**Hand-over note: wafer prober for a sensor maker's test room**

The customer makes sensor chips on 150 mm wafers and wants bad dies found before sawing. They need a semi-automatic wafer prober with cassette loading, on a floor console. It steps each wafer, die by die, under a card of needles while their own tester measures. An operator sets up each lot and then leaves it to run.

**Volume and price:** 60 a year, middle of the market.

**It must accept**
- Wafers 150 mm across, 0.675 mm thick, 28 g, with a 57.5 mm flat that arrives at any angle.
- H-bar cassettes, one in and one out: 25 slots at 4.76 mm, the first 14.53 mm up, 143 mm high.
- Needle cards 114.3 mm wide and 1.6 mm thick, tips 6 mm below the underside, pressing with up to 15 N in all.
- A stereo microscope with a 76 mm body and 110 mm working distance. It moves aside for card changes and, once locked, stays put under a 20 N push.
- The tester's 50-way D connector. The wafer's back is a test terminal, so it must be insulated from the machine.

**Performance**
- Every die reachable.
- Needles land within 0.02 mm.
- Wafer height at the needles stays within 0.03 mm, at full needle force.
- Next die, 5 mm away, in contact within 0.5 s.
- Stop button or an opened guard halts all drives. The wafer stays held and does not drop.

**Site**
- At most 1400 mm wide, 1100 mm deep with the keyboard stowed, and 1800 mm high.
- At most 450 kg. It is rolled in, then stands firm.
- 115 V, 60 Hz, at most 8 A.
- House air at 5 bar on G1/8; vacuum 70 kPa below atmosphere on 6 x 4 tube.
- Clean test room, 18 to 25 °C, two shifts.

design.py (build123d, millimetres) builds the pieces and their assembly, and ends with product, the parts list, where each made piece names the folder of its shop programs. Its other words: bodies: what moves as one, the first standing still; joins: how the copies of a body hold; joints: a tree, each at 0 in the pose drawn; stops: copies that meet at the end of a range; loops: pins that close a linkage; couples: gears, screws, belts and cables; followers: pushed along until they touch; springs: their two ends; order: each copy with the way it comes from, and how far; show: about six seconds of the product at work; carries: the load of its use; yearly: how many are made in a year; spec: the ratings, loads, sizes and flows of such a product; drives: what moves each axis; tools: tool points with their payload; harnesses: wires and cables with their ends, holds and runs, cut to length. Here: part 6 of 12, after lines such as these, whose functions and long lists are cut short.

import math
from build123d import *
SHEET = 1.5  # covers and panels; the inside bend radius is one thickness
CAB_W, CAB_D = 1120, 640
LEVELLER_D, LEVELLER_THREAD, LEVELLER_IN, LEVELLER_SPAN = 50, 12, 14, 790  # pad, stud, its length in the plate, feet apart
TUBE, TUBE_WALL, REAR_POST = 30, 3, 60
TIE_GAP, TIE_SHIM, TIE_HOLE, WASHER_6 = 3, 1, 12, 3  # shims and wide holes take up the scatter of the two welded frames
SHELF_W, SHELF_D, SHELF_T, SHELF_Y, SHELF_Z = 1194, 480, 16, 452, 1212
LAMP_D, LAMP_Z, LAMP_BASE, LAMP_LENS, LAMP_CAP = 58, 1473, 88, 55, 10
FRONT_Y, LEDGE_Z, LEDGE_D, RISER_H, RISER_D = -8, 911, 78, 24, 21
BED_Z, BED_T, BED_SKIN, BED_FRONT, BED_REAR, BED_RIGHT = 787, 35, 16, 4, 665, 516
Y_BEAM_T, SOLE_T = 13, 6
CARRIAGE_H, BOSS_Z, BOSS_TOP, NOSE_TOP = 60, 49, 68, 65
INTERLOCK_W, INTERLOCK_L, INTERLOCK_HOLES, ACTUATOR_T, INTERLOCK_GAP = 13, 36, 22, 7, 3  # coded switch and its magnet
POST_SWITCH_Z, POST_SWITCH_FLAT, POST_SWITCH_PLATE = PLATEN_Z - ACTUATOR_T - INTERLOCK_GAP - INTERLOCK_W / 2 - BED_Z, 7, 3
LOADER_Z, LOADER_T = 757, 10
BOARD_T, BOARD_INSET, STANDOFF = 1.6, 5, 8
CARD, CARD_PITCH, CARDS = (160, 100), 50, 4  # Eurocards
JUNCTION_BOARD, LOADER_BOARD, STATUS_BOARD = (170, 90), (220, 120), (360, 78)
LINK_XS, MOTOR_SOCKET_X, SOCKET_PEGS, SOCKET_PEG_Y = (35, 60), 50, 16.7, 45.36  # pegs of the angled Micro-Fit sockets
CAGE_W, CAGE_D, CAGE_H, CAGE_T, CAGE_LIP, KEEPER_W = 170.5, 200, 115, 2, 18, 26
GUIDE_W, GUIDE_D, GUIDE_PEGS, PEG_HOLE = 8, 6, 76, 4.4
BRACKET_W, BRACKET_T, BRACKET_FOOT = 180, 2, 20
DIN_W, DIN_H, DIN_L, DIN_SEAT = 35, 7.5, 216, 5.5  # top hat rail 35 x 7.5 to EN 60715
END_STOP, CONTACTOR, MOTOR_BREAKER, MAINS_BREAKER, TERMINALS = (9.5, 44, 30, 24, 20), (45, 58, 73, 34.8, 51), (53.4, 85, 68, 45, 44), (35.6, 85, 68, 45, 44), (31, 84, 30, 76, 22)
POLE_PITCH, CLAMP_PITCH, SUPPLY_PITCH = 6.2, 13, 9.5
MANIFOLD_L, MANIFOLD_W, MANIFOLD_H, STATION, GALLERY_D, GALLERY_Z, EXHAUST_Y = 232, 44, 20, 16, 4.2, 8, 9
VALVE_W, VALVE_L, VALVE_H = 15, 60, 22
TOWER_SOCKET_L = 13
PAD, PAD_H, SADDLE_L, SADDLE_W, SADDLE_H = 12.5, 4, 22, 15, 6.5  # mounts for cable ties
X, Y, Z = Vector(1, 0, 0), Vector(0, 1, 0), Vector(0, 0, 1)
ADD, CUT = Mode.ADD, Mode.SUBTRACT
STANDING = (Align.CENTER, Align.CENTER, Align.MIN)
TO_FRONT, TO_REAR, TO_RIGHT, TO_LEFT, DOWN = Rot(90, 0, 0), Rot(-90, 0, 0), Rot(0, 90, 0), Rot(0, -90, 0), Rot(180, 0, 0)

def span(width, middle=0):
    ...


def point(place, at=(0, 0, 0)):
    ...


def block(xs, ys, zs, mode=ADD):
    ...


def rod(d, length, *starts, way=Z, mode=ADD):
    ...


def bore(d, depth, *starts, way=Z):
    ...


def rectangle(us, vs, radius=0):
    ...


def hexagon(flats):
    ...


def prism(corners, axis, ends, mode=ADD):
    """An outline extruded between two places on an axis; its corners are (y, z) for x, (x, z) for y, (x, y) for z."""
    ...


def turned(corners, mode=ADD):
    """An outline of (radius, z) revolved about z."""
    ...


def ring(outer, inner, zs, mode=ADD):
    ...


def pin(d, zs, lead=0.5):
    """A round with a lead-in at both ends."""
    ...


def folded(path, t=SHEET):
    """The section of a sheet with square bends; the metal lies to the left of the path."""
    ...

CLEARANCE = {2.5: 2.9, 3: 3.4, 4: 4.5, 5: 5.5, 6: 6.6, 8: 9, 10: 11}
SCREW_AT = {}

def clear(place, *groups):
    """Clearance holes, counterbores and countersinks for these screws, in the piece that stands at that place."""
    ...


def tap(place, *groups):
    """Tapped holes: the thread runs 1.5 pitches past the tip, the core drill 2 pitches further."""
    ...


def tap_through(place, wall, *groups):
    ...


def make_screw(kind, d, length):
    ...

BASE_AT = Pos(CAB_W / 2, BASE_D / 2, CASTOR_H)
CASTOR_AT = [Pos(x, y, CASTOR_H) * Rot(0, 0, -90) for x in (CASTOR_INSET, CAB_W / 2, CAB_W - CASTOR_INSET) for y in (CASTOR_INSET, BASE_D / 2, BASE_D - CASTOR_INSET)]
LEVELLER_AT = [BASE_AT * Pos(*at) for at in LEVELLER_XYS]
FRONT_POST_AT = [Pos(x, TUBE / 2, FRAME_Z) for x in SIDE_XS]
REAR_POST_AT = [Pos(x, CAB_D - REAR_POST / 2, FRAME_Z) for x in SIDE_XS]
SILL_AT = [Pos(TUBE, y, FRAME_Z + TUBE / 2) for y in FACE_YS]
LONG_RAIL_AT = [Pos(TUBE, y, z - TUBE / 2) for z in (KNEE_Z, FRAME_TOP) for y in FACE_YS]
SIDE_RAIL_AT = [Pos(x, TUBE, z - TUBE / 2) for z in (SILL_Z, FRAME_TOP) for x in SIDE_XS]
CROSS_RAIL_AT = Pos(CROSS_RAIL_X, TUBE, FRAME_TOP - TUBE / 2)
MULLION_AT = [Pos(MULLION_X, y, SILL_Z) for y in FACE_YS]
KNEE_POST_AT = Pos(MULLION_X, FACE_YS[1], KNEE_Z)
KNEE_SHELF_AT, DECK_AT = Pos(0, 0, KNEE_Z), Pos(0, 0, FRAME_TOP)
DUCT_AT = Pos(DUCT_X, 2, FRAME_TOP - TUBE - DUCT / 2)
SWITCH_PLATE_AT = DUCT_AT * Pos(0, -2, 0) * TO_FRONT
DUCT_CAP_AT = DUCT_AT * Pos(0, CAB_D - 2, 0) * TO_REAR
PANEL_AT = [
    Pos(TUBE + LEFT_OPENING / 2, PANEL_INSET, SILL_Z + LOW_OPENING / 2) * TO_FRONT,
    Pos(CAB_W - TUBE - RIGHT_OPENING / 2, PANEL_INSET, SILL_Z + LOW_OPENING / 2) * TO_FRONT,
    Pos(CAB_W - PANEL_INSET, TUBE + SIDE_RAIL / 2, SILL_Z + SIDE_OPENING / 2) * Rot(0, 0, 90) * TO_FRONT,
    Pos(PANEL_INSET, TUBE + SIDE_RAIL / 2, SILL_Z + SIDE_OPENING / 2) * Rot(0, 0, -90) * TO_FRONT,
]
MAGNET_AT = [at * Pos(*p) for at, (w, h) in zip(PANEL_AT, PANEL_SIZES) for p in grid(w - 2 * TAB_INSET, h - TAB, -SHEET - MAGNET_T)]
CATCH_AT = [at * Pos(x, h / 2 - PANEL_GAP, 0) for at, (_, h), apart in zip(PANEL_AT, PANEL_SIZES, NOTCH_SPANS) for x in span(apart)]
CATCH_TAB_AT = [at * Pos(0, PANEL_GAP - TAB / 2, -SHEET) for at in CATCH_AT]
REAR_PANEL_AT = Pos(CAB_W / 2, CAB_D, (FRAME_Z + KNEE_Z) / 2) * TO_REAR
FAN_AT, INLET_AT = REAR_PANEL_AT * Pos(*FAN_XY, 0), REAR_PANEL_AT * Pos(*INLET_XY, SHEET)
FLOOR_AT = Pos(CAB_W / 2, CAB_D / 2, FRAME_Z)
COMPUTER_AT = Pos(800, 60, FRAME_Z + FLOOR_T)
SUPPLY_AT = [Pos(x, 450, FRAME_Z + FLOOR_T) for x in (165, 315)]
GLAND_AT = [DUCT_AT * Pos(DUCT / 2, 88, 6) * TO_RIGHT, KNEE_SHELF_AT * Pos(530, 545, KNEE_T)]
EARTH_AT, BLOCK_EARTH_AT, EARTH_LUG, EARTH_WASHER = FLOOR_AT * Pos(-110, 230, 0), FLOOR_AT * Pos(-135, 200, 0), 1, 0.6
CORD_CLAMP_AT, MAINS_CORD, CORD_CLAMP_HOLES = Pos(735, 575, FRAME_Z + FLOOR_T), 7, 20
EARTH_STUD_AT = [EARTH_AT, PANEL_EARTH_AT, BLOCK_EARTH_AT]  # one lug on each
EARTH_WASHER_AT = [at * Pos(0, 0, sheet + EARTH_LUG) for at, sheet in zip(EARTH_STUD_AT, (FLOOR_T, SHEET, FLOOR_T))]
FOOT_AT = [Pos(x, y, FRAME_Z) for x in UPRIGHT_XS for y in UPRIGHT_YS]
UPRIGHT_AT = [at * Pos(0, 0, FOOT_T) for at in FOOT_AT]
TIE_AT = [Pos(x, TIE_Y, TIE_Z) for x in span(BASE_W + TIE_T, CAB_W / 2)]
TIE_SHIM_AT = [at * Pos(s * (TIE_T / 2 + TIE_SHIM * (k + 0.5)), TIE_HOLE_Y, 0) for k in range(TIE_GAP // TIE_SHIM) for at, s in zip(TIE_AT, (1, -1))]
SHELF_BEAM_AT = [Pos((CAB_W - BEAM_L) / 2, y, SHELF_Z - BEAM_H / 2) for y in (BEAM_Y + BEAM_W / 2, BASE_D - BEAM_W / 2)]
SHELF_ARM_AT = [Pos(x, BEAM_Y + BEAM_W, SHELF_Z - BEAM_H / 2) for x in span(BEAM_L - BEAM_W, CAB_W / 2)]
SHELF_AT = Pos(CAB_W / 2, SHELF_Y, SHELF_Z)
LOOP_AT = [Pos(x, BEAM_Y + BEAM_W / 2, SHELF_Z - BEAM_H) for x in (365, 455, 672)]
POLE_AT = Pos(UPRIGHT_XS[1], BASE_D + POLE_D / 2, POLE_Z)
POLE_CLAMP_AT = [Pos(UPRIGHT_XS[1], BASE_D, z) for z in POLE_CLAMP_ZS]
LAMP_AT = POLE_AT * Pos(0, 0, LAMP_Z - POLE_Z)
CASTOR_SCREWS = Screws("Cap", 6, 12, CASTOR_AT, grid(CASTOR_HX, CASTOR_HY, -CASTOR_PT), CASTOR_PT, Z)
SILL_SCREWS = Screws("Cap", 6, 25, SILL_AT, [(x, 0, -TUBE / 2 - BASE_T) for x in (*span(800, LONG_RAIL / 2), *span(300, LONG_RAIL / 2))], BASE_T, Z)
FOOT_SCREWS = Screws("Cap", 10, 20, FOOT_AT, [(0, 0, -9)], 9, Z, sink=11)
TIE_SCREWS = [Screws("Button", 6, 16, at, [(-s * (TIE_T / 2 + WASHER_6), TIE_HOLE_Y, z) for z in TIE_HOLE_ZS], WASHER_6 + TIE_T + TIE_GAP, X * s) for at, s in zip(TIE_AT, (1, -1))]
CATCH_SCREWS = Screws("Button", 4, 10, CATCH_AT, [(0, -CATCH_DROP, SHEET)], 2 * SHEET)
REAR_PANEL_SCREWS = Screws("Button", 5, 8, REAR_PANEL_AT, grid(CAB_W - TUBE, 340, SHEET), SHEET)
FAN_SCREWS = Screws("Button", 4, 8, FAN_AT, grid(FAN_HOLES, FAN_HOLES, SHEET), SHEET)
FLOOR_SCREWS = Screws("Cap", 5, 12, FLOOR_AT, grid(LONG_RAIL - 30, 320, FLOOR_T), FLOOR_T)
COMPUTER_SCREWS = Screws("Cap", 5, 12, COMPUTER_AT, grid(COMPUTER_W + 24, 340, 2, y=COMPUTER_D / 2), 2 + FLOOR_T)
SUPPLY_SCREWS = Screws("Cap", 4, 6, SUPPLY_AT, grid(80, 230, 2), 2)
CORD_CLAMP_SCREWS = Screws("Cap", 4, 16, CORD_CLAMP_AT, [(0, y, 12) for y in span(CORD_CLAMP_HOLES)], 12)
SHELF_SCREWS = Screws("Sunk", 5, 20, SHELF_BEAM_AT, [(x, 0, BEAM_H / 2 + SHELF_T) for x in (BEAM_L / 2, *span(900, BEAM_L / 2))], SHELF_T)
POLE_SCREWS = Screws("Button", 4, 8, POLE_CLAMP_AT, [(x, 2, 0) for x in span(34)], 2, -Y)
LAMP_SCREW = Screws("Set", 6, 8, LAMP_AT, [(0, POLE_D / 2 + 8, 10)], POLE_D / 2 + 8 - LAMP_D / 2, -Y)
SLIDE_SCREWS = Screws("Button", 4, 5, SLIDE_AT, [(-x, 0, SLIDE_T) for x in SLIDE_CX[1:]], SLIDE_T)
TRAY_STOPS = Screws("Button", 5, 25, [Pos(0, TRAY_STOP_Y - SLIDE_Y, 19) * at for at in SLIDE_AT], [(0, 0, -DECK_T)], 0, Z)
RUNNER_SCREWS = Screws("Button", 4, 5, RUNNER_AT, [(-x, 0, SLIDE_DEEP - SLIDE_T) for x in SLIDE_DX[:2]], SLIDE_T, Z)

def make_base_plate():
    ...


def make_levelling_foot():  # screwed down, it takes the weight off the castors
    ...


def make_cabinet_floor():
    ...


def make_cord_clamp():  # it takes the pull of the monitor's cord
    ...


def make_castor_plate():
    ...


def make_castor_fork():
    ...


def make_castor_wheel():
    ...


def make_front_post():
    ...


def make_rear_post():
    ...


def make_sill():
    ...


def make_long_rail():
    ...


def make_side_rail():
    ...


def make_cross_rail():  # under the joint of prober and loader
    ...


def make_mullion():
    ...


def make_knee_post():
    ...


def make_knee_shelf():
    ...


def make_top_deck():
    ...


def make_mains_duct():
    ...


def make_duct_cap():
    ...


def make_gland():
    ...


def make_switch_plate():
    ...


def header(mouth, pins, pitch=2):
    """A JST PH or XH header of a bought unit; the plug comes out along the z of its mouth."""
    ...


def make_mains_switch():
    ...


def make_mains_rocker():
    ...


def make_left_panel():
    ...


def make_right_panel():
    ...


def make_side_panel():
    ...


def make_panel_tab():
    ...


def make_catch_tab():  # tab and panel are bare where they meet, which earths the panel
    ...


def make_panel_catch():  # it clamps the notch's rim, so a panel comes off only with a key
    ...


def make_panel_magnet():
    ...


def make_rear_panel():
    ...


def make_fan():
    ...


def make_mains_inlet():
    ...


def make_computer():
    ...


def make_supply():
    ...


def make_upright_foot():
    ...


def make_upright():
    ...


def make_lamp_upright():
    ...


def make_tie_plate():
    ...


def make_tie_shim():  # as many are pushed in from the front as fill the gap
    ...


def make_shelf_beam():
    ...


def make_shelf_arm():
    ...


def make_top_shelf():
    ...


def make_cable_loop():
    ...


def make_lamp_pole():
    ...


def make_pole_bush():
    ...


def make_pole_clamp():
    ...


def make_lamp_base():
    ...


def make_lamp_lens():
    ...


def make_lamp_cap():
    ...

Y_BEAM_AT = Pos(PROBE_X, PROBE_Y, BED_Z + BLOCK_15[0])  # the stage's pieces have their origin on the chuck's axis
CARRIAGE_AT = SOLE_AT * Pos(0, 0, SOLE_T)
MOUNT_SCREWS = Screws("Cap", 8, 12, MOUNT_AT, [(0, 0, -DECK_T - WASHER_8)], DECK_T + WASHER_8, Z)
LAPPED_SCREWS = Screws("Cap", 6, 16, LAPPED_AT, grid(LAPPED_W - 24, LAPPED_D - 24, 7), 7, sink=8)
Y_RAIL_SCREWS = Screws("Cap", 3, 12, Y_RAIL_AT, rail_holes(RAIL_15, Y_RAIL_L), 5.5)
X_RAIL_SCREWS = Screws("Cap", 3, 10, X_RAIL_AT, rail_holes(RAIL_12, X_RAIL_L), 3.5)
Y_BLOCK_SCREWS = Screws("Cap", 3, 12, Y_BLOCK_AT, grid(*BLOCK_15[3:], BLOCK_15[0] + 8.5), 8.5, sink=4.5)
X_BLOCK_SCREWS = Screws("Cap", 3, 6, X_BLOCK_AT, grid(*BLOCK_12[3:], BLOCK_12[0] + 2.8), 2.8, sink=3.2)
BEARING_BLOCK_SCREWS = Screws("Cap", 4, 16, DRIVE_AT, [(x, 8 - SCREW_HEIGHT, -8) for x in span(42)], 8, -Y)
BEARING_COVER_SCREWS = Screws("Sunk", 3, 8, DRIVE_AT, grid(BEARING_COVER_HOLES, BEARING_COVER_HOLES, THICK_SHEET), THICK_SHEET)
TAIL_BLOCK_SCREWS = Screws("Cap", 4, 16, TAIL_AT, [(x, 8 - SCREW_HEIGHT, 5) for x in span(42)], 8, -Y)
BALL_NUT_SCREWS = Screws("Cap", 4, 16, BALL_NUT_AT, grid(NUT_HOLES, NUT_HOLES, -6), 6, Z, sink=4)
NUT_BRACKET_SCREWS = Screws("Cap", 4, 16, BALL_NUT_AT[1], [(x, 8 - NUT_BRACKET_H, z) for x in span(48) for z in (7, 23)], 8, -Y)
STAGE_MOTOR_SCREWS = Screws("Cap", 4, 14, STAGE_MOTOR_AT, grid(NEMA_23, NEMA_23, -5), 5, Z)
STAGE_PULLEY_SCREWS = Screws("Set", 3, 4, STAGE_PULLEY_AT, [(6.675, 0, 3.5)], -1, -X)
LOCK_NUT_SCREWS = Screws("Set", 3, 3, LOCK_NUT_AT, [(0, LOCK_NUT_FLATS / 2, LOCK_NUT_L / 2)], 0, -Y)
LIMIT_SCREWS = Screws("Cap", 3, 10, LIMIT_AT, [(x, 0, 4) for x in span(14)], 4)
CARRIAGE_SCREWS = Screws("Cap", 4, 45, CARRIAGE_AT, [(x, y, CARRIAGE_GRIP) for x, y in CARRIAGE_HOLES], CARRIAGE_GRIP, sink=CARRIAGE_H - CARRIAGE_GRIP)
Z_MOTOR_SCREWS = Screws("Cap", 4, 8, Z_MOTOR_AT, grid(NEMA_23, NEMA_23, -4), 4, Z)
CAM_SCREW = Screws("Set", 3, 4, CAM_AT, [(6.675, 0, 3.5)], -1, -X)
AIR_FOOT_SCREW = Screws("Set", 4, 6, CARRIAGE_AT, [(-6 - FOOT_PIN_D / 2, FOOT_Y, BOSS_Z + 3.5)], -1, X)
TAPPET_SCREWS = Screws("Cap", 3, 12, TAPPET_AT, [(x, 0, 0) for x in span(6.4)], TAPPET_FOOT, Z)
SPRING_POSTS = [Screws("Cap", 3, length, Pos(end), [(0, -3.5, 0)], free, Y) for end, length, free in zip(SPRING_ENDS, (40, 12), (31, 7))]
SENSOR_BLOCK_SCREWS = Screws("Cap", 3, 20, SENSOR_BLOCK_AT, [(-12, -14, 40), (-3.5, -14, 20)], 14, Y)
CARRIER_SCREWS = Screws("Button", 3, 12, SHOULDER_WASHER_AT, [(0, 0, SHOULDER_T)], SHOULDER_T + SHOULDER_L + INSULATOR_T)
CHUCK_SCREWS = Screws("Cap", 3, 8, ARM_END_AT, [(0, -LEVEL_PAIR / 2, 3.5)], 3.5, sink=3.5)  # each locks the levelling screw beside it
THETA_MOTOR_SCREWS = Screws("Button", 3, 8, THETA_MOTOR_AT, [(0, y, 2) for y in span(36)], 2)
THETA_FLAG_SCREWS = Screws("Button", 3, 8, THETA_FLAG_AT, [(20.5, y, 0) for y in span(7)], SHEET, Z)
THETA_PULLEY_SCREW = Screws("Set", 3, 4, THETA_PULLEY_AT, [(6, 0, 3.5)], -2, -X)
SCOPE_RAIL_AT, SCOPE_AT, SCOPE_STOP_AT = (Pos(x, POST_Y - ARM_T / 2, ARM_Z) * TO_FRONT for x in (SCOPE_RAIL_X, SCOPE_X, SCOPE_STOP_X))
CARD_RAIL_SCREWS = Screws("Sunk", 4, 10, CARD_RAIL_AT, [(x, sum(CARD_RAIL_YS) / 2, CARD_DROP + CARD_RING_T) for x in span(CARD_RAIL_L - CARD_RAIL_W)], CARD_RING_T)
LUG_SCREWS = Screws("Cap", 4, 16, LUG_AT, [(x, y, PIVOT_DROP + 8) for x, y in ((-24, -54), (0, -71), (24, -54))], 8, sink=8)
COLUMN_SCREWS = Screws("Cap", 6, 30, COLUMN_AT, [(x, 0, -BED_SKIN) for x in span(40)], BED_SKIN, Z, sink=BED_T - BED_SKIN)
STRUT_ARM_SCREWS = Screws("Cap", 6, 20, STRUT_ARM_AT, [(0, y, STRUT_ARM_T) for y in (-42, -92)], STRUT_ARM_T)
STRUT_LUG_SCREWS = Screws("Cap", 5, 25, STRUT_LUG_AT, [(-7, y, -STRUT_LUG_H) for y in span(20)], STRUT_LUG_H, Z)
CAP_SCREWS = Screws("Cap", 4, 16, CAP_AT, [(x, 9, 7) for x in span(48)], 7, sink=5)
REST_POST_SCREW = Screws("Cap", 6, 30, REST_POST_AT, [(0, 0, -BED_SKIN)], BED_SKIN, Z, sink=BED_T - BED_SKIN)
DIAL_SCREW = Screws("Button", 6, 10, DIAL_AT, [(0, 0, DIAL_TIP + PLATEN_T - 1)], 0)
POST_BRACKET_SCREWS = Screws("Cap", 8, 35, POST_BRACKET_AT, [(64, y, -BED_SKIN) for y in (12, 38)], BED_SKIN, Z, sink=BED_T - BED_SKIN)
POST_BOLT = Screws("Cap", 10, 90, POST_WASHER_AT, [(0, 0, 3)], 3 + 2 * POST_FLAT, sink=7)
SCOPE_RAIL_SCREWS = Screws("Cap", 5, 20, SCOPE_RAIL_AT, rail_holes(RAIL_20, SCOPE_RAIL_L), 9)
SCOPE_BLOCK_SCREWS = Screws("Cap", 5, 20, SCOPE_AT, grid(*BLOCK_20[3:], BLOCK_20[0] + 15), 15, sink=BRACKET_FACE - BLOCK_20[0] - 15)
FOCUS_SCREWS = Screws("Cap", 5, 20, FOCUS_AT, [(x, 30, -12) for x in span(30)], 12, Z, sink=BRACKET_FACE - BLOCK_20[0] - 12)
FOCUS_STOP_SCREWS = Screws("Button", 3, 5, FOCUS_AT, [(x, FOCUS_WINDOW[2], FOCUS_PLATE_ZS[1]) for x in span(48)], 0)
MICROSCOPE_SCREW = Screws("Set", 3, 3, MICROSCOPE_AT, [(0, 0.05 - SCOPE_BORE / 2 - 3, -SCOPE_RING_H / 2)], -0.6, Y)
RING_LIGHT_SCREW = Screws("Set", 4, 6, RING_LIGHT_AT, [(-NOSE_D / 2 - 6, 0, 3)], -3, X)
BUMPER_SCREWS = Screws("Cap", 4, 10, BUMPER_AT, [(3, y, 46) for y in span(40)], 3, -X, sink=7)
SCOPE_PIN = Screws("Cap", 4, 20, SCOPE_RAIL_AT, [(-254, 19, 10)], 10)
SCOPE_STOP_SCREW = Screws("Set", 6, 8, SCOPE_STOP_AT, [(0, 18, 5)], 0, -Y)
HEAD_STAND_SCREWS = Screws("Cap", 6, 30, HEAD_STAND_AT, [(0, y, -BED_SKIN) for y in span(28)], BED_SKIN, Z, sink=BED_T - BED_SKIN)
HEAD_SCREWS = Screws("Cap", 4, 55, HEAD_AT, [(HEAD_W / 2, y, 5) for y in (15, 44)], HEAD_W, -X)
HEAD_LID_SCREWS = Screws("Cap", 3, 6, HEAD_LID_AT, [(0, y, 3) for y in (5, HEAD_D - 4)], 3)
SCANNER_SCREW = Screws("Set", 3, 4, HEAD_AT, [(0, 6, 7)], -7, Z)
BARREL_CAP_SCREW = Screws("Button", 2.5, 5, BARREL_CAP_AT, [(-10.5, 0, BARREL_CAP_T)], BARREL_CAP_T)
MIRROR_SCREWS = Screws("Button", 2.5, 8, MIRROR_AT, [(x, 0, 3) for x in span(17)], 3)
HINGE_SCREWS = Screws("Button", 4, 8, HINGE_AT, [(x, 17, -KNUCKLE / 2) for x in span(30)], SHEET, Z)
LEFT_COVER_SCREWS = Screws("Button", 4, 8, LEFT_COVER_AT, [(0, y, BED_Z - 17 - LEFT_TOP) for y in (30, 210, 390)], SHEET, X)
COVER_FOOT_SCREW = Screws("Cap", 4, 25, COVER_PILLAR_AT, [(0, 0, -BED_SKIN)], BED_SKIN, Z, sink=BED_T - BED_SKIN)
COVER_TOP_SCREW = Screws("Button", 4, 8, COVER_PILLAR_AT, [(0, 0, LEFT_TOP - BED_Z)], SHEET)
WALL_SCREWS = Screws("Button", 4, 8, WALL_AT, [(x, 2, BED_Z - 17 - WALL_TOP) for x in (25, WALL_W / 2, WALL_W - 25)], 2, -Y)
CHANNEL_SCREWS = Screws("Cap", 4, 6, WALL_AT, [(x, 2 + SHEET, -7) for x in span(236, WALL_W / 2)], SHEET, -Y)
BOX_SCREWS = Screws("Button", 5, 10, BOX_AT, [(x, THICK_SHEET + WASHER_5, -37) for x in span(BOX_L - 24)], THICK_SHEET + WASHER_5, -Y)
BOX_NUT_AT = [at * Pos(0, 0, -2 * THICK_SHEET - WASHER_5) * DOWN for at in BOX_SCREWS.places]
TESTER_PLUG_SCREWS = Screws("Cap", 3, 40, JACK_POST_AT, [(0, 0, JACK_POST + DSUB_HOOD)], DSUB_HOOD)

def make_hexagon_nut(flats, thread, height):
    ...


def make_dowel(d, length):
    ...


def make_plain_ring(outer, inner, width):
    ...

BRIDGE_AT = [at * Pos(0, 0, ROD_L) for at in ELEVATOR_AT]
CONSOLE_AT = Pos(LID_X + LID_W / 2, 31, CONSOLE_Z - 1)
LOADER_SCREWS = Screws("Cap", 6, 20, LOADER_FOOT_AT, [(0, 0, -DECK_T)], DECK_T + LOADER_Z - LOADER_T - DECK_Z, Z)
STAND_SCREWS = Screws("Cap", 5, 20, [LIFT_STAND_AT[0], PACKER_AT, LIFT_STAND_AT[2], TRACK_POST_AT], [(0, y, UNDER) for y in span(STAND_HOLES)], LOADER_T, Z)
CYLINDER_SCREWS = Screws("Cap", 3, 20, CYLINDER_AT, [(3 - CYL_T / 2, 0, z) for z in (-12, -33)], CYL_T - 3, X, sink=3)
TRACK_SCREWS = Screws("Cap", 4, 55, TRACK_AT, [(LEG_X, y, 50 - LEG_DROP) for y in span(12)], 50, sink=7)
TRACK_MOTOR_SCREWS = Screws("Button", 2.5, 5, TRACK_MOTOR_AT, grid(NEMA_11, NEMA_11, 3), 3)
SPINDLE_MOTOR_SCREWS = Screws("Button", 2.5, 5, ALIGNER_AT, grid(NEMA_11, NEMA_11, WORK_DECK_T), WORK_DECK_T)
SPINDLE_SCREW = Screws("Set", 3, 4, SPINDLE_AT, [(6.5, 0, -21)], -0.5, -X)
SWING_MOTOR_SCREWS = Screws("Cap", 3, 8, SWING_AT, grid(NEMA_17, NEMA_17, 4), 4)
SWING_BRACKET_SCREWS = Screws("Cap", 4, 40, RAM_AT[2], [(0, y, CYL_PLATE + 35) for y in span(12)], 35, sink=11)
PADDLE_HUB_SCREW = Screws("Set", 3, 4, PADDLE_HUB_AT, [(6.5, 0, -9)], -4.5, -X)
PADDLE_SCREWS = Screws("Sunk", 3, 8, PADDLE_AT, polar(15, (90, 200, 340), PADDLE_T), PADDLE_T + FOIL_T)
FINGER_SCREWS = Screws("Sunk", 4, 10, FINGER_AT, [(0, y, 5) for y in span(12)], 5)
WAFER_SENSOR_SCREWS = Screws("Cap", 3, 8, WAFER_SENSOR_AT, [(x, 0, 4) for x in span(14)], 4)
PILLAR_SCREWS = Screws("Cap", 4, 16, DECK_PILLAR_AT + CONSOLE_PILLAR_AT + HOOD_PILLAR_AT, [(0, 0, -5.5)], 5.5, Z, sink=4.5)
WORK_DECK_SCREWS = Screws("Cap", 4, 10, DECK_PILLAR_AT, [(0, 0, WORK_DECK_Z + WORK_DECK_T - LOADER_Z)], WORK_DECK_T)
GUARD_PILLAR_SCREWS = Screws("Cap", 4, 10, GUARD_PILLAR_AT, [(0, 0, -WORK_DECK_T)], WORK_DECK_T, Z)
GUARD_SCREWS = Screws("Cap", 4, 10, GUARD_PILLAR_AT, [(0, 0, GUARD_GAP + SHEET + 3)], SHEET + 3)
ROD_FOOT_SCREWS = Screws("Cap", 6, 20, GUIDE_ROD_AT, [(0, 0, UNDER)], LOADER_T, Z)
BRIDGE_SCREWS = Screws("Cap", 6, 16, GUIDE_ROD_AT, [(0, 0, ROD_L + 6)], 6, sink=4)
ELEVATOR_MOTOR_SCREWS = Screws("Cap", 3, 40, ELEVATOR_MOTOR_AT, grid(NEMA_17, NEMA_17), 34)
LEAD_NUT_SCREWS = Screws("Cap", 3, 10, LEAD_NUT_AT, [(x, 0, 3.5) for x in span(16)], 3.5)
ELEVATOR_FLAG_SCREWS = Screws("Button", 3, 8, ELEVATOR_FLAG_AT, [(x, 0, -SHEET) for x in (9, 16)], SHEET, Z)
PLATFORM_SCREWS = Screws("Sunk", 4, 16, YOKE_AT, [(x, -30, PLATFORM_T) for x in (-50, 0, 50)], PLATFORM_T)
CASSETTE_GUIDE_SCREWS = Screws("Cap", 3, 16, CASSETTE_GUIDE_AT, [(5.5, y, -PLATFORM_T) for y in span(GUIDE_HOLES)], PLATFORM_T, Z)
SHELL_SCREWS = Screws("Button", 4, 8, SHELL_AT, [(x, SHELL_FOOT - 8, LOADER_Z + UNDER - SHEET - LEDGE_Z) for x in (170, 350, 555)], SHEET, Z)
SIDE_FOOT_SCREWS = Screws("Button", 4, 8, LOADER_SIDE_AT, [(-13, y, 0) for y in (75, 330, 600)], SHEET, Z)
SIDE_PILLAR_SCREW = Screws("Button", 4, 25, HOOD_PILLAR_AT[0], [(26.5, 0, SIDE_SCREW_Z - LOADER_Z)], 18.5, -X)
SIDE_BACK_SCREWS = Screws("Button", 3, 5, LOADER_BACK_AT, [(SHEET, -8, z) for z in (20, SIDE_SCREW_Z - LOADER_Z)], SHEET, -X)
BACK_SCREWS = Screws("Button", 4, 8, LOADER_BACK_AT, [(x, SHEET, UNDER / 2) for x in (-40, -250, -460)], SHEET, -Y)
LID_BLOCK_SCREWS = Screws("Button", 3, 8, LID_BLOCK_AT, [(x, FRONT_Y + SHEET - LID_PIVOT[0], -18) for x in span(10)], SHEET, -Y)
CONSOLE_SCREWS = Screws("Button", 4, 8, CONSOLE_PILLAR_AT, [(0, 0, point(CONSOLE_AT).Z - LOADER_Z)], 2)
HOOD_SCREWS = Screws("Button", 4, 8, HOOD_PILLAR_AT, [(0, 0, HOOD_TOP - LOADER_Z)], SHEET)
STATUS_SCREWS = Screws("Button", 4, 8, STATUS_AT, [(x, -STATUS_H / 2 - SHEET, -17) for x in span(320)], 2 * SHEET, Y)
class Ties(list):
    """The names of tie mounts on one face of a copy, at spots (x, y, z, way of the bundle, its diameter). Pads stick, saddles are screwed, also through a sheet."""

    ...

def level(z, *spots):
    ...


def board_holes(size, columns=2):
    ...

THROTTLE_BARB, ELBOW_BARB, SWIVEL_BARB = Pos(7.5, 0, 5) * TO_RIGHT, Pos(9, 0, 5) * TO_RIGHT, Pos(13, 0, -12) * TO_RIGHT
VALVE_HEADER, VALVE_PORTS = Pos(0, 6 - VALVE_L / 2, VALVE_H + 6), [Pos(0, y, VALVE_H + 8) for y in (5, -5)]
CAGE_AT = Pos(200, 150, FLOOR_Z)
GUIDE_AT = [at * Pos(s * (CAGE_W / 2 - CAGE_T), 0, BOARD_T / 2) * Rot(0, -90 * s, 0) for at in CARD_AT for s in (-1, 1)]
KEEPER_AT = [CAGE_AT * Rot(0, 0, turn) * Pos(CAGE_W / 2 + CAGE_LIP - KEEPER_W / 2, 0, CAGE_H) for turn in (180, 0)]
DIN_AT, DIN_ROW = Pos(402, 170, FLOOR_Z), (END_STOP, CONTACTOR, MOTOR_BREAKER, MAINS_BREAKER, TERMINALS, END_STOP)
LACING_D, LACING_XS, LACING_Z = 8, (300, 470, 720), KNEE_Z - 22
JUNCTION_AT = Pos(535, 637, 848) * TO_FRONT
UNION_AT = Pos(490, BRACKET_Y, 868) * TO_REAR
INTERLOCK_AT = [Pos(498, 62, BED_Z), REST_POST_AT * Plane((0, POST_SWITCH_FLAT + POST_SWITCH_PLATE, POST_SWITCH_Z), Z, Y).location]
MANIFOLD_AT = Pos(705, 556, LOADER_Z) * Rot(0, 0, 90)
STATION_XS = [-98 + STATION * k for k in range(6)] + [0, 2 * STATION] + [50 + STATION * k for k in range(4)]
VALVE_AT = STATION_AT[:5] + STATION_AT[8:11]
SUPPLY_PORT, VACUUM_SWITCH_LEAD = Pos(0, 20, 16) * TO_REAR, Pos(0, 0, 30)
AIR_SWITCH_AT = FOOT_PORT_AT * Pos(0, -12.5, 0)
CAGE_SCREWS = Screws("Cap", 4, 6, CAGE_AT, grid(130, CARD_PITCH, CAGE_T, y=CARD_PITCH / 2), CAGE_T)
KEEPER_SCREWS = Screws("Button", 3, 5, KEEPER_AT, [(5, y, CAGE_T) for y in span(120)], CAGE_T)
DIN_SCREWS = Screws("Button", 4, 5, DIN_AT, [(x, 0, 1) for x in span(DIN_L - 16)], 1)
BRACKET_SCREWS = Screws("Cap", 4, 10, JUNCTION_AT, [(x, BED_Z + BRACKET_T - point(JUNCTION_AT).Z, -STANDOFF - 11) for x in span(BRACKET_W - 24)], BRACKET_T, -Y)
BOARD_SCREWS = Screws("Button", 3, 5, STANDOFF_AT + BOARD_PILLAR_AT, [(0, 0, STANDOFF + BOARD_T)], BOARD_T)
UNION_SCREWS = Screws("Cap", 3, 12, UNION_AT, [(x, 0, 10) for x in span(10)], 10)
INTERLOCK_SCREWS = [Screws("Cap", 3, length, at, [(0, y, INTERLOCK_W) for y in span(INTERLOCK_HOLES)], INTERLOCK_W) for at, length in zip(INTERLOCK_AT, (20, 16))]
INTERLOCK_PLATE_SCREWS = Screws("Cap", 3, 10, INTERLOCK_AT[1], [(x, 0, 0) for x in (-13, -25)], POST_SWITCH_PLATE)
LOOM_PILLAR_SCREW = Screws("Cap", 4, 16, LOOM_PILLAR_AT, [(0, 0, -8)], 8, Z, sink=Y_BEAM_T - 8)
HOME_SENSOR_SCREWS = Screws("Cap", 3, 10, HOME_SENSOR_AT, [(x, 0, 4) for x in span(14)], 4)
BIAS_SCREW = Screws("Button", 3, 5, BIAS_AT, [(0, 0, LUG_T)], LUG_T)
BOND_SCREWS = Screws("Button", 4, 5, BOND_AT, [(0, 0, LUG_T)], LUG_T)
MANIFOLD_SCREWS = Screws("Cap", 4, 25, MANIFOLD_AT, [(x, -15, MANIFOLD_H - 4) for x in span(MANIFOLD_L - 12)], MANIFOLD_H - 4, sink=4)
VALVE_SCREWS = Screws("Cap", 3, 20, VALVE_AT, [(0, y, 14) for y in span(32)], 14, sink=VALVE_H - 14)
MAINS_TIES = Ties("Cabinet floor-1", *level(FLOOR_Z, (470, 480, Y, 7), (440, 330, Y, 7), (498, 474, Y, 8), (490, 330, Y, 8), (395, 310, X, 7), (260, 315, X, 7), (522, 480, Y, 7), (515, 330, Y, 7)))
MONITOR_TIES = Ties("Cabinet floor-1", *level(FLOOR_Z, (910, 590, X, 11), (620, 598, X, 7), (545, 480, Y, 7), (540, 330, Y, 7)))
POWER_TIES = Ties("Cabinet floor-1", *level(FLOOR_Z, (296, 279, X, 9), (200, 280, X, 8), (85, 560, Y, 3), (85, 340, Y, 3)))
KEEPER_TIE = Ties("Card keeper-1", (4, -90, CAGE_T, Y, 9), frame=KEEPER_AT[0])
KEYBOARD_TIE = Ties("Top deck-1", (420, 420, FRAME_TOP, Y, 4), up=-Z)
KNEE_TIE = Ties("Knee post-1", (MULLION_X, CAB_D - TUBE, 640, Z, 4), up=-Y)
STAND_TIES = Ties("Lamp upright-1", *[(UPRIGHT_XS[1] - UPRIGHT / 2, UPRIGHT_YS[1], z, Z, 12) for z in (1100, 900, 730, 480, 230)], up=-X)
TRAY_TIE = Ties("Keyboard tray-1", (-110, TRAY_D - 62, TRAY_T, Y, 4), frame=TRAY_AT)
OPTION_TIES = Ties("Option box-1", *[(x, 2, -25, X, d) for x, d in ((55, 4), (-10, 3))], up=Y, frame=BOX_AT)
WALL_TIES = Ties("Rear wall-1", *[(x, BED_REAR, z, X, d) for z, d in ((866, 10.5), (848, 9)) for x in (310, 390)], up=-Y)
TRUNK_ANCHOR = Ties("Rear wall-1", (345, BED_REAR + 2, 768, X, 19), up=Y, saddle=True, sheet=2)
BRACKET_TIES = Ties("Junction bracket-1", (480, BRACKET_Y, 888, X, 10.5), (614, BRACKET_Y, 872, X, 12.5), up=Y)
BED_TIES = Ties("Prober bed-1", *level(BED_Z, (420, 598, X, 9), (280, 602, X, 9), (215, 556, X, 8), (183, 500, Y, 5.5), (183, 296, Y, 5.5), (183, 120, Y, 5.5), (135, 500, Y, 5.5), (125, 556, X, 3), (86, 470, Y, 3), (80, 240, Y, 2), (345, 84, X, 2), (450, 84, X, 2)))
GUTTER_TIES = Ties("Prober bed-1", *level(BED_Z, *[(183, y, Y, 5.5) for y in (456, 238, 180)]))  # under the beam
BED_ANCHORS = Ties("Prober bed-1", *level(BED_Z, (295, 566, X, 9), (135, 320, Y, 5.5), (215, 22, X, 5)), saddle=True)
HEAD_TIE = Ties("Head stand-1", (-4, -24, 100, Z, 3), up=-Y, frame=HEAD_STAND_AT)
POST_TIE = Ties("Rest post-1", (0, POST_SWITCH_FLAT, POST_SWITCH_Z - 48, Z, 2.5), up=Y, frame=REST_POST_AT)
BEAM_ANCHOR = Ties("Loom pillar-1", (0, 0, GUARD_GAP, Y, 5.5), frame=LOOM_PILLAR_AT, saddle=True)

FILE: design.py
BEAM_TIES = Ties("Y beam-1", *level(Y_BEAM_T, (-60, 44, X, 3), (70, 44, X, 2)), frame=Y_BEAM_AT)  # between the X blocks, under the sole
CARRIAGE_ANCHOR = Ties("Carriage-1", (16, 94, CARRIAGE_H, X, 9), frame=CARRIAGE_AT, saddle=True)
CARRIAGE_TIES = Ties("Carriage-1", *level(CARRIAGE_H, (-20, 94, X, 7.5), (40, 45, Y, 4)), frame=CARRIAGE_AT)
SIDE_TIE = Ties("Carriage-1", (-42, 24, 51, Y, 5), up=-X, frame=CARRIAGE_AT)
LIFT_TIE = Ties("Carriage-1", (-35.5, 5, 24, Z, 2), up=-Y, frame=CARRIAGE_AT)
COVER_TIES = Ties("Front cover-1", *[(x, FRONT_Y + SHEET, z, X, d) for x, z, d in ((360, 815, 5), (330, 850, 3), (200, 850, 3), (95, 850, 3))], up=Y)
MOTOR_TIES = Ties("Loader plate-1", *level(LOADER_Z, (965, 490, Y, 9), (965, 310, Y, 8.5), (875, 230, X, 7), (785, 230, X, 6), (655, 238, X, 5), (570, 238, X, 3.5), (880, 410, X, 3.5)))
SENSOR_TIES = Ties("Loader plate-1", *level(LOADER_Z, (922, 480, Y, 5), (922, 360, Y, 5), (860, 300, X, 3), (760, 300, X, 3), (620, 300, X, 2), (780, 528, X, 2), (1000, 330, X, 2), (1085, 325, X, 2), (1005, 270, Y, 3), (950, 145, X, 2)))
PANEL_TIES = Ties("Loader plate-1", *level(LOADER_Z, *[(1045, y, Y, 8) for y in (490, 290, 125)]))
CONSOLE_TIES = Ties("Console plate-1", *[(x, 24, -2, X, d) for x, d in ((180, 7), (90, 6.5), (-12, 4), (-125, 2.5))], up=-Z, frame=CONSOLE_AT)
BRIDGE_TIES = [Ties(f"Elevator bridge-{k}", (-45, 10, 10, X, 2), frame=at) for k, at in enumerate(BRIDGE_AT, 1)]
VALVE_TIES = Ties("Loader plate-1", *level(LOADER_Z, (752, 555, Y, 4), (785, 662, X, 5.5), (855, 662, X, 5.5)))
AIR_TIES = Ties("Loader plate-1", *level(LOADER_Z, (702, 390, Y, 17), (700, 325, Y, 14), (755, 275, X, 7), (675, 205, Y, 11), (640, 272, X, 7), (625, 368, X, 8.5)))
JACK_TIES = Ties("Rear wall-1", *[(x, BED_REAR, 826, X, 3) for x in (405, 315)], up=-Y)
SCOPE_TIE = Ties("Scope bracket-1", (-28, -32, 46, Z, 3), up=-Y, frame=SCOPE_AT)
LIGHT_TIE = Ties("Top shelf-1", (260, 800, SHELF_Z, Y, 3), up=-Z)

# Screws in the bed and the base plate
BED_TAPPED = (LAPPED_SCREWS, Y_RAIL_SCREWS, BEARING_BLOCK_SCREWS, TAIL_BLOCK_SCREWS, LIMIT_SCREWS, HINGE_SCREWS, LEFT_COVER_SCREWS, WALL_SCREWS, BRACKET_SCREWS, INTERLOCK_SCREWS[0],
              BED_ANCHORS.screws, TRUNK_ANCHOR.screws)
BED_CLEAR = (COLUMN_SCREWS, POST_BRACKET_SCREWS, HEAD_STAND_SCREWS, REST_POST_SCREW, COVER_FOOT_SCREW)
BASE_TAPPED, BASE_CLEAR = (CASTOR_SCREWS, COMPUTER_SCREWS, FLOOR_SCREWS), (SILL_SCREWS, FOOT_SCREWS)


# ================================================================ Electrics and air: pieces


def make_board(size, holes, d=3.2):
    with BuildPart() as board:
        prism(rectangle(span(size[0]), span(size[1]), 1), "z", (0, BOARD_T))
        bore(d, BOARD_T, *holes)
    return board.part


def make_control_board():
    return make_board(CARD, [(x, SOCKET_PEG_Y, 0) for x in LINK_XS], 3)


def make_driver_board():  # four stepper drivers
    return make_board(CARD, [(x, SOCKET_PEG_Y, 0) for x in span(SOCKET_PEGS, MOTOR_SOCKET_X)], 3)


def make_junction_board():
    return make_board(JUNCTION_BOARD, board_holes(JUNCTION_BOARD, 3))


def make_loader_board():
    return make_board(LOADER_BOARD, board_holes(LOADER_BOARD, 3))


def make_status_board():
    return make_board(STATUS_BOARD, board_holes(STATUS_BOARD, 4))


def make_card_cage():
    half, lip = CAGE_W / 2, CAGE_H - CAGE_T
    with BuildPart() as cage:
        prism(folded([(-half - CAGE_LIP, lip), (-half, lip), (-half, 0), (half, 0), (half, lip), (half + CAGE_LIP, lip)], CAGE_T), "y", span(CAGE_D))
        for y in (-CARD_PITCH, 0, CARD_PITCH):  # cooling air
            prism(rectangle(span(28, y), (20, CAGE_H - 20), 5), "x", span(CAGE_W), CUT)
        bore(PEG_HOLE, CAGE_W, *[point(CAGE_AT.inverse() * at, (0, y, -CAGE_T)) for at in GUIDE_AT[::2] for y in span(GUIDE_PEGS)], way=X)
        clear(CAGE_AT, CAGE_SCREWS)
        tap_through(CAGE_AT, CAGE_T, KEEPER_SCREWS)
    return cage.part


def make_card_keeper():
    with BuildPart() as keeper:
        prism(rectangle(span(KEEPER_W), span(CAGE_D), 2), "z", (0, CAGE_T))
        clear(KEEPER_AT, KEEPER_SCREWS)
    return keeper.part


def make_card_guide():
    half, r = CARD[1] / 2, PEG_HOLE / 2
    with BuildPart() as guide:
        block(span(GUIDE_W), (-half - 3, half), (0, GUIDE_D))
        block(span(BOARD_T + 0.3), (-half, half), (GUIDE_D / 2, GUIDE_D), CUT)
        with Locations(*[Pos(0, y, 0) * DOWN for y in span(GUIDE_PEGS)]):
            Cylinder(r - 0.05, CAGE_T, align=STANDING)
            with Locations((0, 0, CAGE_T)):
                Cone(r + 0.35, r - 0.6, 2.5, align=STANDING)
    return guide.part


def make_din_rail():
    half = [(13.5, 0), (13.5, DIN_H - 1), (DIN_W / 2, DIN_H - 1), (DIN_W / 2, DIN_H), (12.5, DIN_H), (12.5, 1)]
    with BuildPart() as rail:
        prism(half + [(-u, v) for u, v in half[::-1]], "x", span(DIN_L))
        clear(DIN_AT, DIN_SCREWS)
    return rail.part


def device_clamps(sizes, side):
    """The row of screw clamps on one side of a device on the rail."""
    return Pos(0, side * sizes[1] / 2, sizes[4] - 10) * Rot(-90 * side, 0, 0)


def make_rail_device(sizes, poles=0, lever=False):
    width, height, depth, nose, shoulder = sizes
    half = [(DIN_W / 2 + 0.05, DIN_SEAT), (DIN_W / 2 + 0.05, DIN_SEAT - 1.05), (DIN_W / 2 - 0.7, DIN_SEAT - 1.05), (DIN_W / 2 + 1, 0), (height / 2, 0), (height / 2, DIN_SEAT + shoulder), (nose / 2, DIN_SEAT + shoulder), (nose / 2, DIN_SEAT + depth)]
    with BuildPart() as device:
        prism(half + [(-u, v) for u, v in half[::-1]], "x", span(width))
        for side in (-1, 1) * bool(poles):
            xs = [width * ((k + 0.5) / poles - 0.5) for k in range(poles)]
            bore(6, 6, *[(x, side * (height + nose) / 4, DIN_SEAT + shoulder) for x in xs], way=-Z)
            bore(5, 8, *[point(device_clamps(sizes, side), (x, 0, 0)) for x in xs], way=Y * -side)
        if lever:
            block(span(width - 4), (2, 8), (DIN_SEAT + depth, DIN_SEAT + depth + 7))
    return device.part


def make_terminal_block():  # five poles of six joined clamps
    with BuildPart() as terminals:
        add(make_rail_device(TERMINALS))
        with Locations((0, 0, DIN_SEAT + TERMINALS[2])), GridLocations(POLE_PITCH, CLAMP_PITCH, 5, 6):
            Hole(2, 10)
    return terminals.part


def make_lacing_rod():
    with BuildPart() as bar:
        rod(LACING_D, CAB_D - 2 * TUBE, way=Y)
    return bar.part


def make_grommet(hole, clear_bore, panel):
    r, inner, outer, lip = hole / 2, clear_bore / 2, 0.58 * hole, 2
    with BuildPart() as grommet:
        turned([(inner, lip, 1), (outer, lip, 1), (outer, 0), (r, 0), (r, -panel), (outer, -panel), (outer, -panel - lip, 1), (inner, -panel - lip, 1)])
    return grommet.part


def make_tower_socket():
    with BuildPart() as socket:
        rod(16, 9, way=-Z)
        prism(hexagon(18), "z", (0, 4))
        rod(15, TOWER_SOCKET_L)
        ring(12, 8, (TOWER_SOCKET_L - 9, TOWER_SOCKET_L), CUT)
    return socket.part


def make_tie_pad():
    with BuildPart() as pad:
        prism(rectangle(span(PAD), span(PAD), 1), "z", (0, 1.5))
        block(span(8), span(5), (1.5, PAD_H))
        block(span(4), span(5), (1.5, PAD_H - 1), CUT)
    return pad.part


def make_tie_saddle():
    with BuildPart() as saddle:
        prism(rectangle(span(SADDLE_L), span(SADDLE_W), 2), "z", (0, 2))
        block(span(13), span(SADDLE_W), (2, SADDLE_H))
        block(span(6), span(SADDLE_W), (2, SADDLE_H - 1.5), CUT)
        bore(8.5, SADDLE_H, (0, 0, 2))
        bore(CLEARANCE[4], 2)
    return saddle.part


def make_junction_bracket():
    foot, face = BED_Z - point(JUNCTION_AT).Z, BRACKET_T - STANDOFF
    with BuildPart() as bracket:
        prism(folded([(JUNCTION_BOARD[1] / 2 + 5, face), (foot, face), (foot, face - BRACKET_FOOT)], BRACKET_T), "x", span(BRACKET_W))
        prism(rectangle((-66, 76), (-32, 6), 4), "z", (-STANDOFF, face), CUT)  # for the plugs on the board's back
        bore(4.2, STANDOFF, *board_holes(JUNCTION_BOARD, 3), way=-Z)
        clear(JUNCTION_AT, BRACKET_SCREWS)
        tap_through(JUNCTION_AT, BRACKET_T, UNION_SCREWS, BOND_SCREWS)
    return bracket.part


def make_board_pillar():
    with BuildPart() as pillar:
        prism(hexagon(5.5), "z", (0, STANDOFF))
        rod(3, 6, way=-Z)
        bore(3, 6, (0, 0, STANDOFF - 6))
    return pillar.part


def make_interlock_switch():
    with BuildPart() as switch:
        prism(rectangle(span(INTERLOCK_W), span(INTERLOCK_L), 2), "z", (0, INTERLOCK_W))
        clear(INTERLOCK_AT, INTERLOCK_SCREWS[0])
    return switch.part


def make_interlock_plate():  # it holds the platen's switch level on the rest post
    with BuildPart() as plate:
        prism(rectangle((-30, INTERLOCK_W / 2), span(INTERLOCK_L), 2), "z", (-POST_SWITCH_PLATE, 0))
        clear(INTERLOCK_AT[1], INTERLOCK_PLATE_SCREWS)
        tap_through(INTERLOCK_AT[1], POST_SWITCH_PLATE, INTERLOCK_SCREWS[1])
    return plate.part


def make_interlock_magnet():
    with BuildPart() as magnet:
        prism(rectangle(span(INTERLOCK_W), span(INTERLOCK_L), 2), "z", (0, ACTUATOR_T))
    return magnet.part


def make_lift_sensor():
    with BuildPart() as sensor:
        pin(5, (0, 20), 0.3)
    return sensor.part


def make_elbow(thread, barb, barb_d):
    reach, _, height = point(barb)
    with BuildPart() as elbow:
        rod(thread, thread / 2 + 1.5, way=-Z)
        rod(thread + 3, height + 3.5)
        rod(barb_d, reach, (0, 0, height), way=X)
        bore(barb_d / 2, height + thread + 1, (0, 0, -thread))
        bore(barb_d / 2 - 0.1, reach, (0, 0, height), way=X)
    return elbow.part


def make_swivel():  # a lip seal runs on the motor's hollow shaft
    reach, _, height = point(SWIVEL_BARB)
    with BuildPart() as swivel:
        turned([(2.525, 0), (7, 0), (7, -16, 1), (0, -16), (0, -14), (2.525, -14)])
        rod(3, reach - 6, (6, 0, height), way=X)
        bore(1.6, reach, (0, 0, height), way=X)
    return swivel.part


def make_tube_union():
    with BuildPart() as union:
        prism(rectangle(span(21), (0, 10), 2), "x", span(24))
        bore(2.5, 24, *[(-12, y, 5) for y in span(11)], way=X)
        clear(UNION_AT, UNION_SCREWS)
    return union.part


def make_manifold():  # air enters the front gallery and vacuum the rear one; each has a vent gallery of its own
    half, valves = MANIFOLD_L / 2, [point(MANIFOLD_AT.inverse() * at).X for at in VALVE_AT]
    ports = [(x, 0, MANIFOLD_H) for x in STATION_XS[5:8] + STATION_XS[11:]] + [point(MANIFOLD_AT.inverse() * AIR_SWITCH_AT)]
    with BuildPart() as manifold:
        block(span(MANIFOLD_L), span(MANIFOLD_W), (0, MANIFOLD_H))
        for s, y, end in ((-1, 0, STATION_XS[6]), (1, 0, STATION_XS[7]), (-1, EXHAUST_Y, STATION_XS[4]), (1, EXHAUST_Y, STATION_XS[8])):
            bore(GALLERY_D, half - s * end + 4, (s * half, y, GALLERY_Z), way=X * -s)
            bore(5, 6, (s * half, y, GALLERY_Z), way=X * -s)
        for d, depth in ((GALLERY_D, MANIFOLD_W / 2 + 4), (5, 6)):  # to the air switch
            bore(d, depth, (STATION_XS[5], -MANIFOLD_W / 2, GALLERY_Z), way=Y)
        bore(2.5, MANIFOLD_H - GALLERY_Z, *[(x, y, MANIFOLD_H) for x in valves for y in (0, EXHAUST_Y)], *ports, way=-Z)
        bore(GALLERY_D, 8, *ports, way=-Z)
        bore(5, 6, *ports, way=-Z)
        clear(MANIFOLD_AT, MANIFOLD_SCREWS)
        tap(MANIFOLD_AT, VALVE_SCREWS)
    return manifold.part


def make_valve(outlets, pins):
    with BuildPart() as valve:
        prism(rectangle(span(VALVE_W), (-VALVE_L / 2, MANIFOLD_W / 2), 1), "z", (0, VALVE_H))
        header(VALVE_HEADER, pins)
        with Locations(*VALVE_PORTS[:outlets]):
            rod(8.5, 8, way=-Z)
            bore(2.5, 12, way=-Z)
        bore(2.5, 4, (0, 0, 0), (0, EXHAUST_Y, 0))
        clear(VALVE_AT, VALVE_SCREWS)
    return valve.part


def stud_body(flats, *steps):
    """An M5 stud under a hexagon, and round steps (diameter, top) above it."""
    rod(5, 4, way=-Z)
    prism(hexagon(flats), "z", (0, 3))
    for d, top in steps:
        pin(d, (2, top))


def make_gallery_plug():
    with BuildPart() as plug:
        stud_body(7)
    return plug.part


def make_silencer():
    with BuildPart() as silencer:
        stud_body(7, (6.5, 12))
        bore(2.5, 14, (0, 0, -4))
    return silencer.part


def make_push_in_fitting():
    with BuildPart() as fitting:
        stud_body(9, (8.5, 16))
        bore(2.5, 20, (0, 0, -4))
    return fitting.part


def make_supply_unit(*steps):
    with BuildPart() as body:
        stud_body(10, (9, 8), *steps)
        with Locations(SUPPLY_PORT):
            rod(11, 18, way=-Z)
            bore(4, 21, way=-Z)
        bore(2.5, 20, (0, 0, -4))
    return body.part


def make_vacuum_switch():
    with BuildPart() as switch:
        stud_body(10, (12, point(VACUUM_SWITCH_LEAD).Z))
        bore(2, 6, (0, 0, -4))
    return switch.part


# ================================================================ Assembly


def copies(piece, places, shift=Location()):
    return [place * shift * piece for place in places]

def screws(kind, d, length):
    return copies(make_screw(kind, d, length), SCREW_AT[kind, d, length])


if __name__ == "__main__":
    assembly = Compound(children=[
        BASE_AT * make_base_plate(),  # Base plate-1
        FLOOR_AT * make_cabinet_floor(),  # Cabinet floor-1
        *copies(make_castor_plate(), CASTOR_AT),  # Castor plate
        *copies(make_castor_fork(), CASTOR_AT),  # Castor fork
        *copies(make_castor_wheel(), CASTOR_AT),  # Castor wheel
        *copies(make_levelling_foot(), LEVELLER_AT),  # Levelling foot
        *copies(make_hexagon_nut(18, LEVELLER_THREAD, 10.8), LEVELLER_AT, DOWN),  # Levelling nut
        *copies(make_front_post(), FRONT_POST_AT),  # Front post
        *copies(make_rear_post(), REAR_POST_AT),  # Rear post
        *copies(make_sill(), SILL_AT),  # Sill
        *copies(make_long_rail(), LONG_RAIL_AT),  # Long rail
        *copies(make_side_rail(), SIDE_RAIL_AT),  # Side rail
        CROSS_RAIL_AT * make_cross_rail(),  # Cross rail-1
        *copies(make_mullion(), MULLION_AT),  # Mullion
        KNEE_POST_AT * make_knee_post(),  # Knee post-1
        KNEE_SHELF_AT * make_knee_shelf(),  # Knee shelf-1
        DECK_AT * make_top_deck(),  # Top deck-1
        DUCT_AT * make_mains_duct(),  # Mains duct-1
        DUCT_CAP_AT * make_duct_cap(),  # Duct cap-1
        SWITCH_PLATE_AT * make_switch_plate(),  # Switch plate-1
        SWITCH_PLATE_AT * make_mains_switch(),  # Mains switch-1
        SWITCH_PLATE_AT * make_mains_rocker(),  # Mains rocker-1
        PANEL_AT[0] * make_left_panel(),  # Left panel-1
        PANEL_AT[1] * make_right_panel(),  # Right panel-1
        *copies(make_side_panel(), PANEL_AT[2:]),  # Side panel
        *copies(make_panel_tab(), MAGNET_AT),  # Panel tab
        *copies(make_catch_tab(), CATCH_TAB_AT),  # Catch tab
        *copies(make_panel_catch(), CATCH_AT),  # Panel catch
        *copies(make_panel_magnet(), MAGNET_AT),  # Panel magnet
        REAR_PANEL_AT * make_rear_panel(),  # Rear panel-1
        FAN_AT * make_fan(),  # Fan-1
        INLET_AT * make_mains_inlet(),  # Mains inlet-1
        *copies(make_gland(), GLAND_AT),  # Cable gland
        GLAND_AT[0] * Pos(0, 0, -5) * make_hexagon_nut(20, 16, 3),  # Duct nut-1
        GLAND_AT[1] * Pos(0, 0, -5) * make_hexagon_nut(20, 16, 3),  # Gland nut-1
        *copies(make_dowel(5, 12), EARTH_STUD_AT),  # Earth stud
        *copies(make_plain_ring(10, 5.3, EARTH_WASHER), EARTH_WASHER_AT),  # Earth washer
        *copies(make_hexagon_nut(8, 5, 4.7), EARTH_WASHER_AT, Pos(0, 0, EARTH_WASHER)),  # Earth nut
        CORD_CLAMP_AT * make_cord_clamp(),  # Cord clamp-1
        COMPUTER_AT * make_computer(),  # Computer-1
        SUPPLY_AT[0] * make_supply(),  # Motor supply-1
        SUPPLY_AT[1] * make_supply(),  # Logic supply-1
        *copies(make_upright_foot(), FOOT_AT),  # Upright foot
        *copies(make_upright(), UPRIGHT_AT[:3]),  # Upright
        UPRIGHT_AT[3] * make_lamp_upright(),  # Lamp upright-1
        *copies(make_tie_plate(), TIE_AT),  # Tie plate
        *copies(make_tie_shim(), TIE_SHIM_AT),  # Tie shim
        *copies(make_plain_ring(17, 6.4, WASHER_6), TIE_SCREWS[0].places + TIE_SCREWS[1].places, Pos(0, 0, -WASHER_6)),  # Large washer M6
        *copies(make_shelf_beam(), SHELF_BEAM_AT),  # Shelf beam
        *copies(make_shelf_arm(), SHELF_ARM_AT),  # Shelf arm
        SHELF_AT * make_top_shelf(),  # Top shelf-1
        *copies(make_cable_loop(), LOOP_AT),  # Cable loop
        POLE_AT * make_lamp_pole(),  # Lamp pole-1
        POLE_AT * make_pole_bush(),  # Pole bush-1
        *copies(make_pole_clamp(), POLE_CLAMP_AT),  # Pole clamp
        LAMP_AT * make_lamp_base(),  # Lamp base-1
        LAMP_AT * Pos(0, 0, LAMP_BASE) * make_lamp_lens(),  # Lamp lens-1
        LAMP_AT * Pos(0, 0, LAMP_BASE + LAMP_LENS) * make_lamp_cap(),  # Lamp cap-1
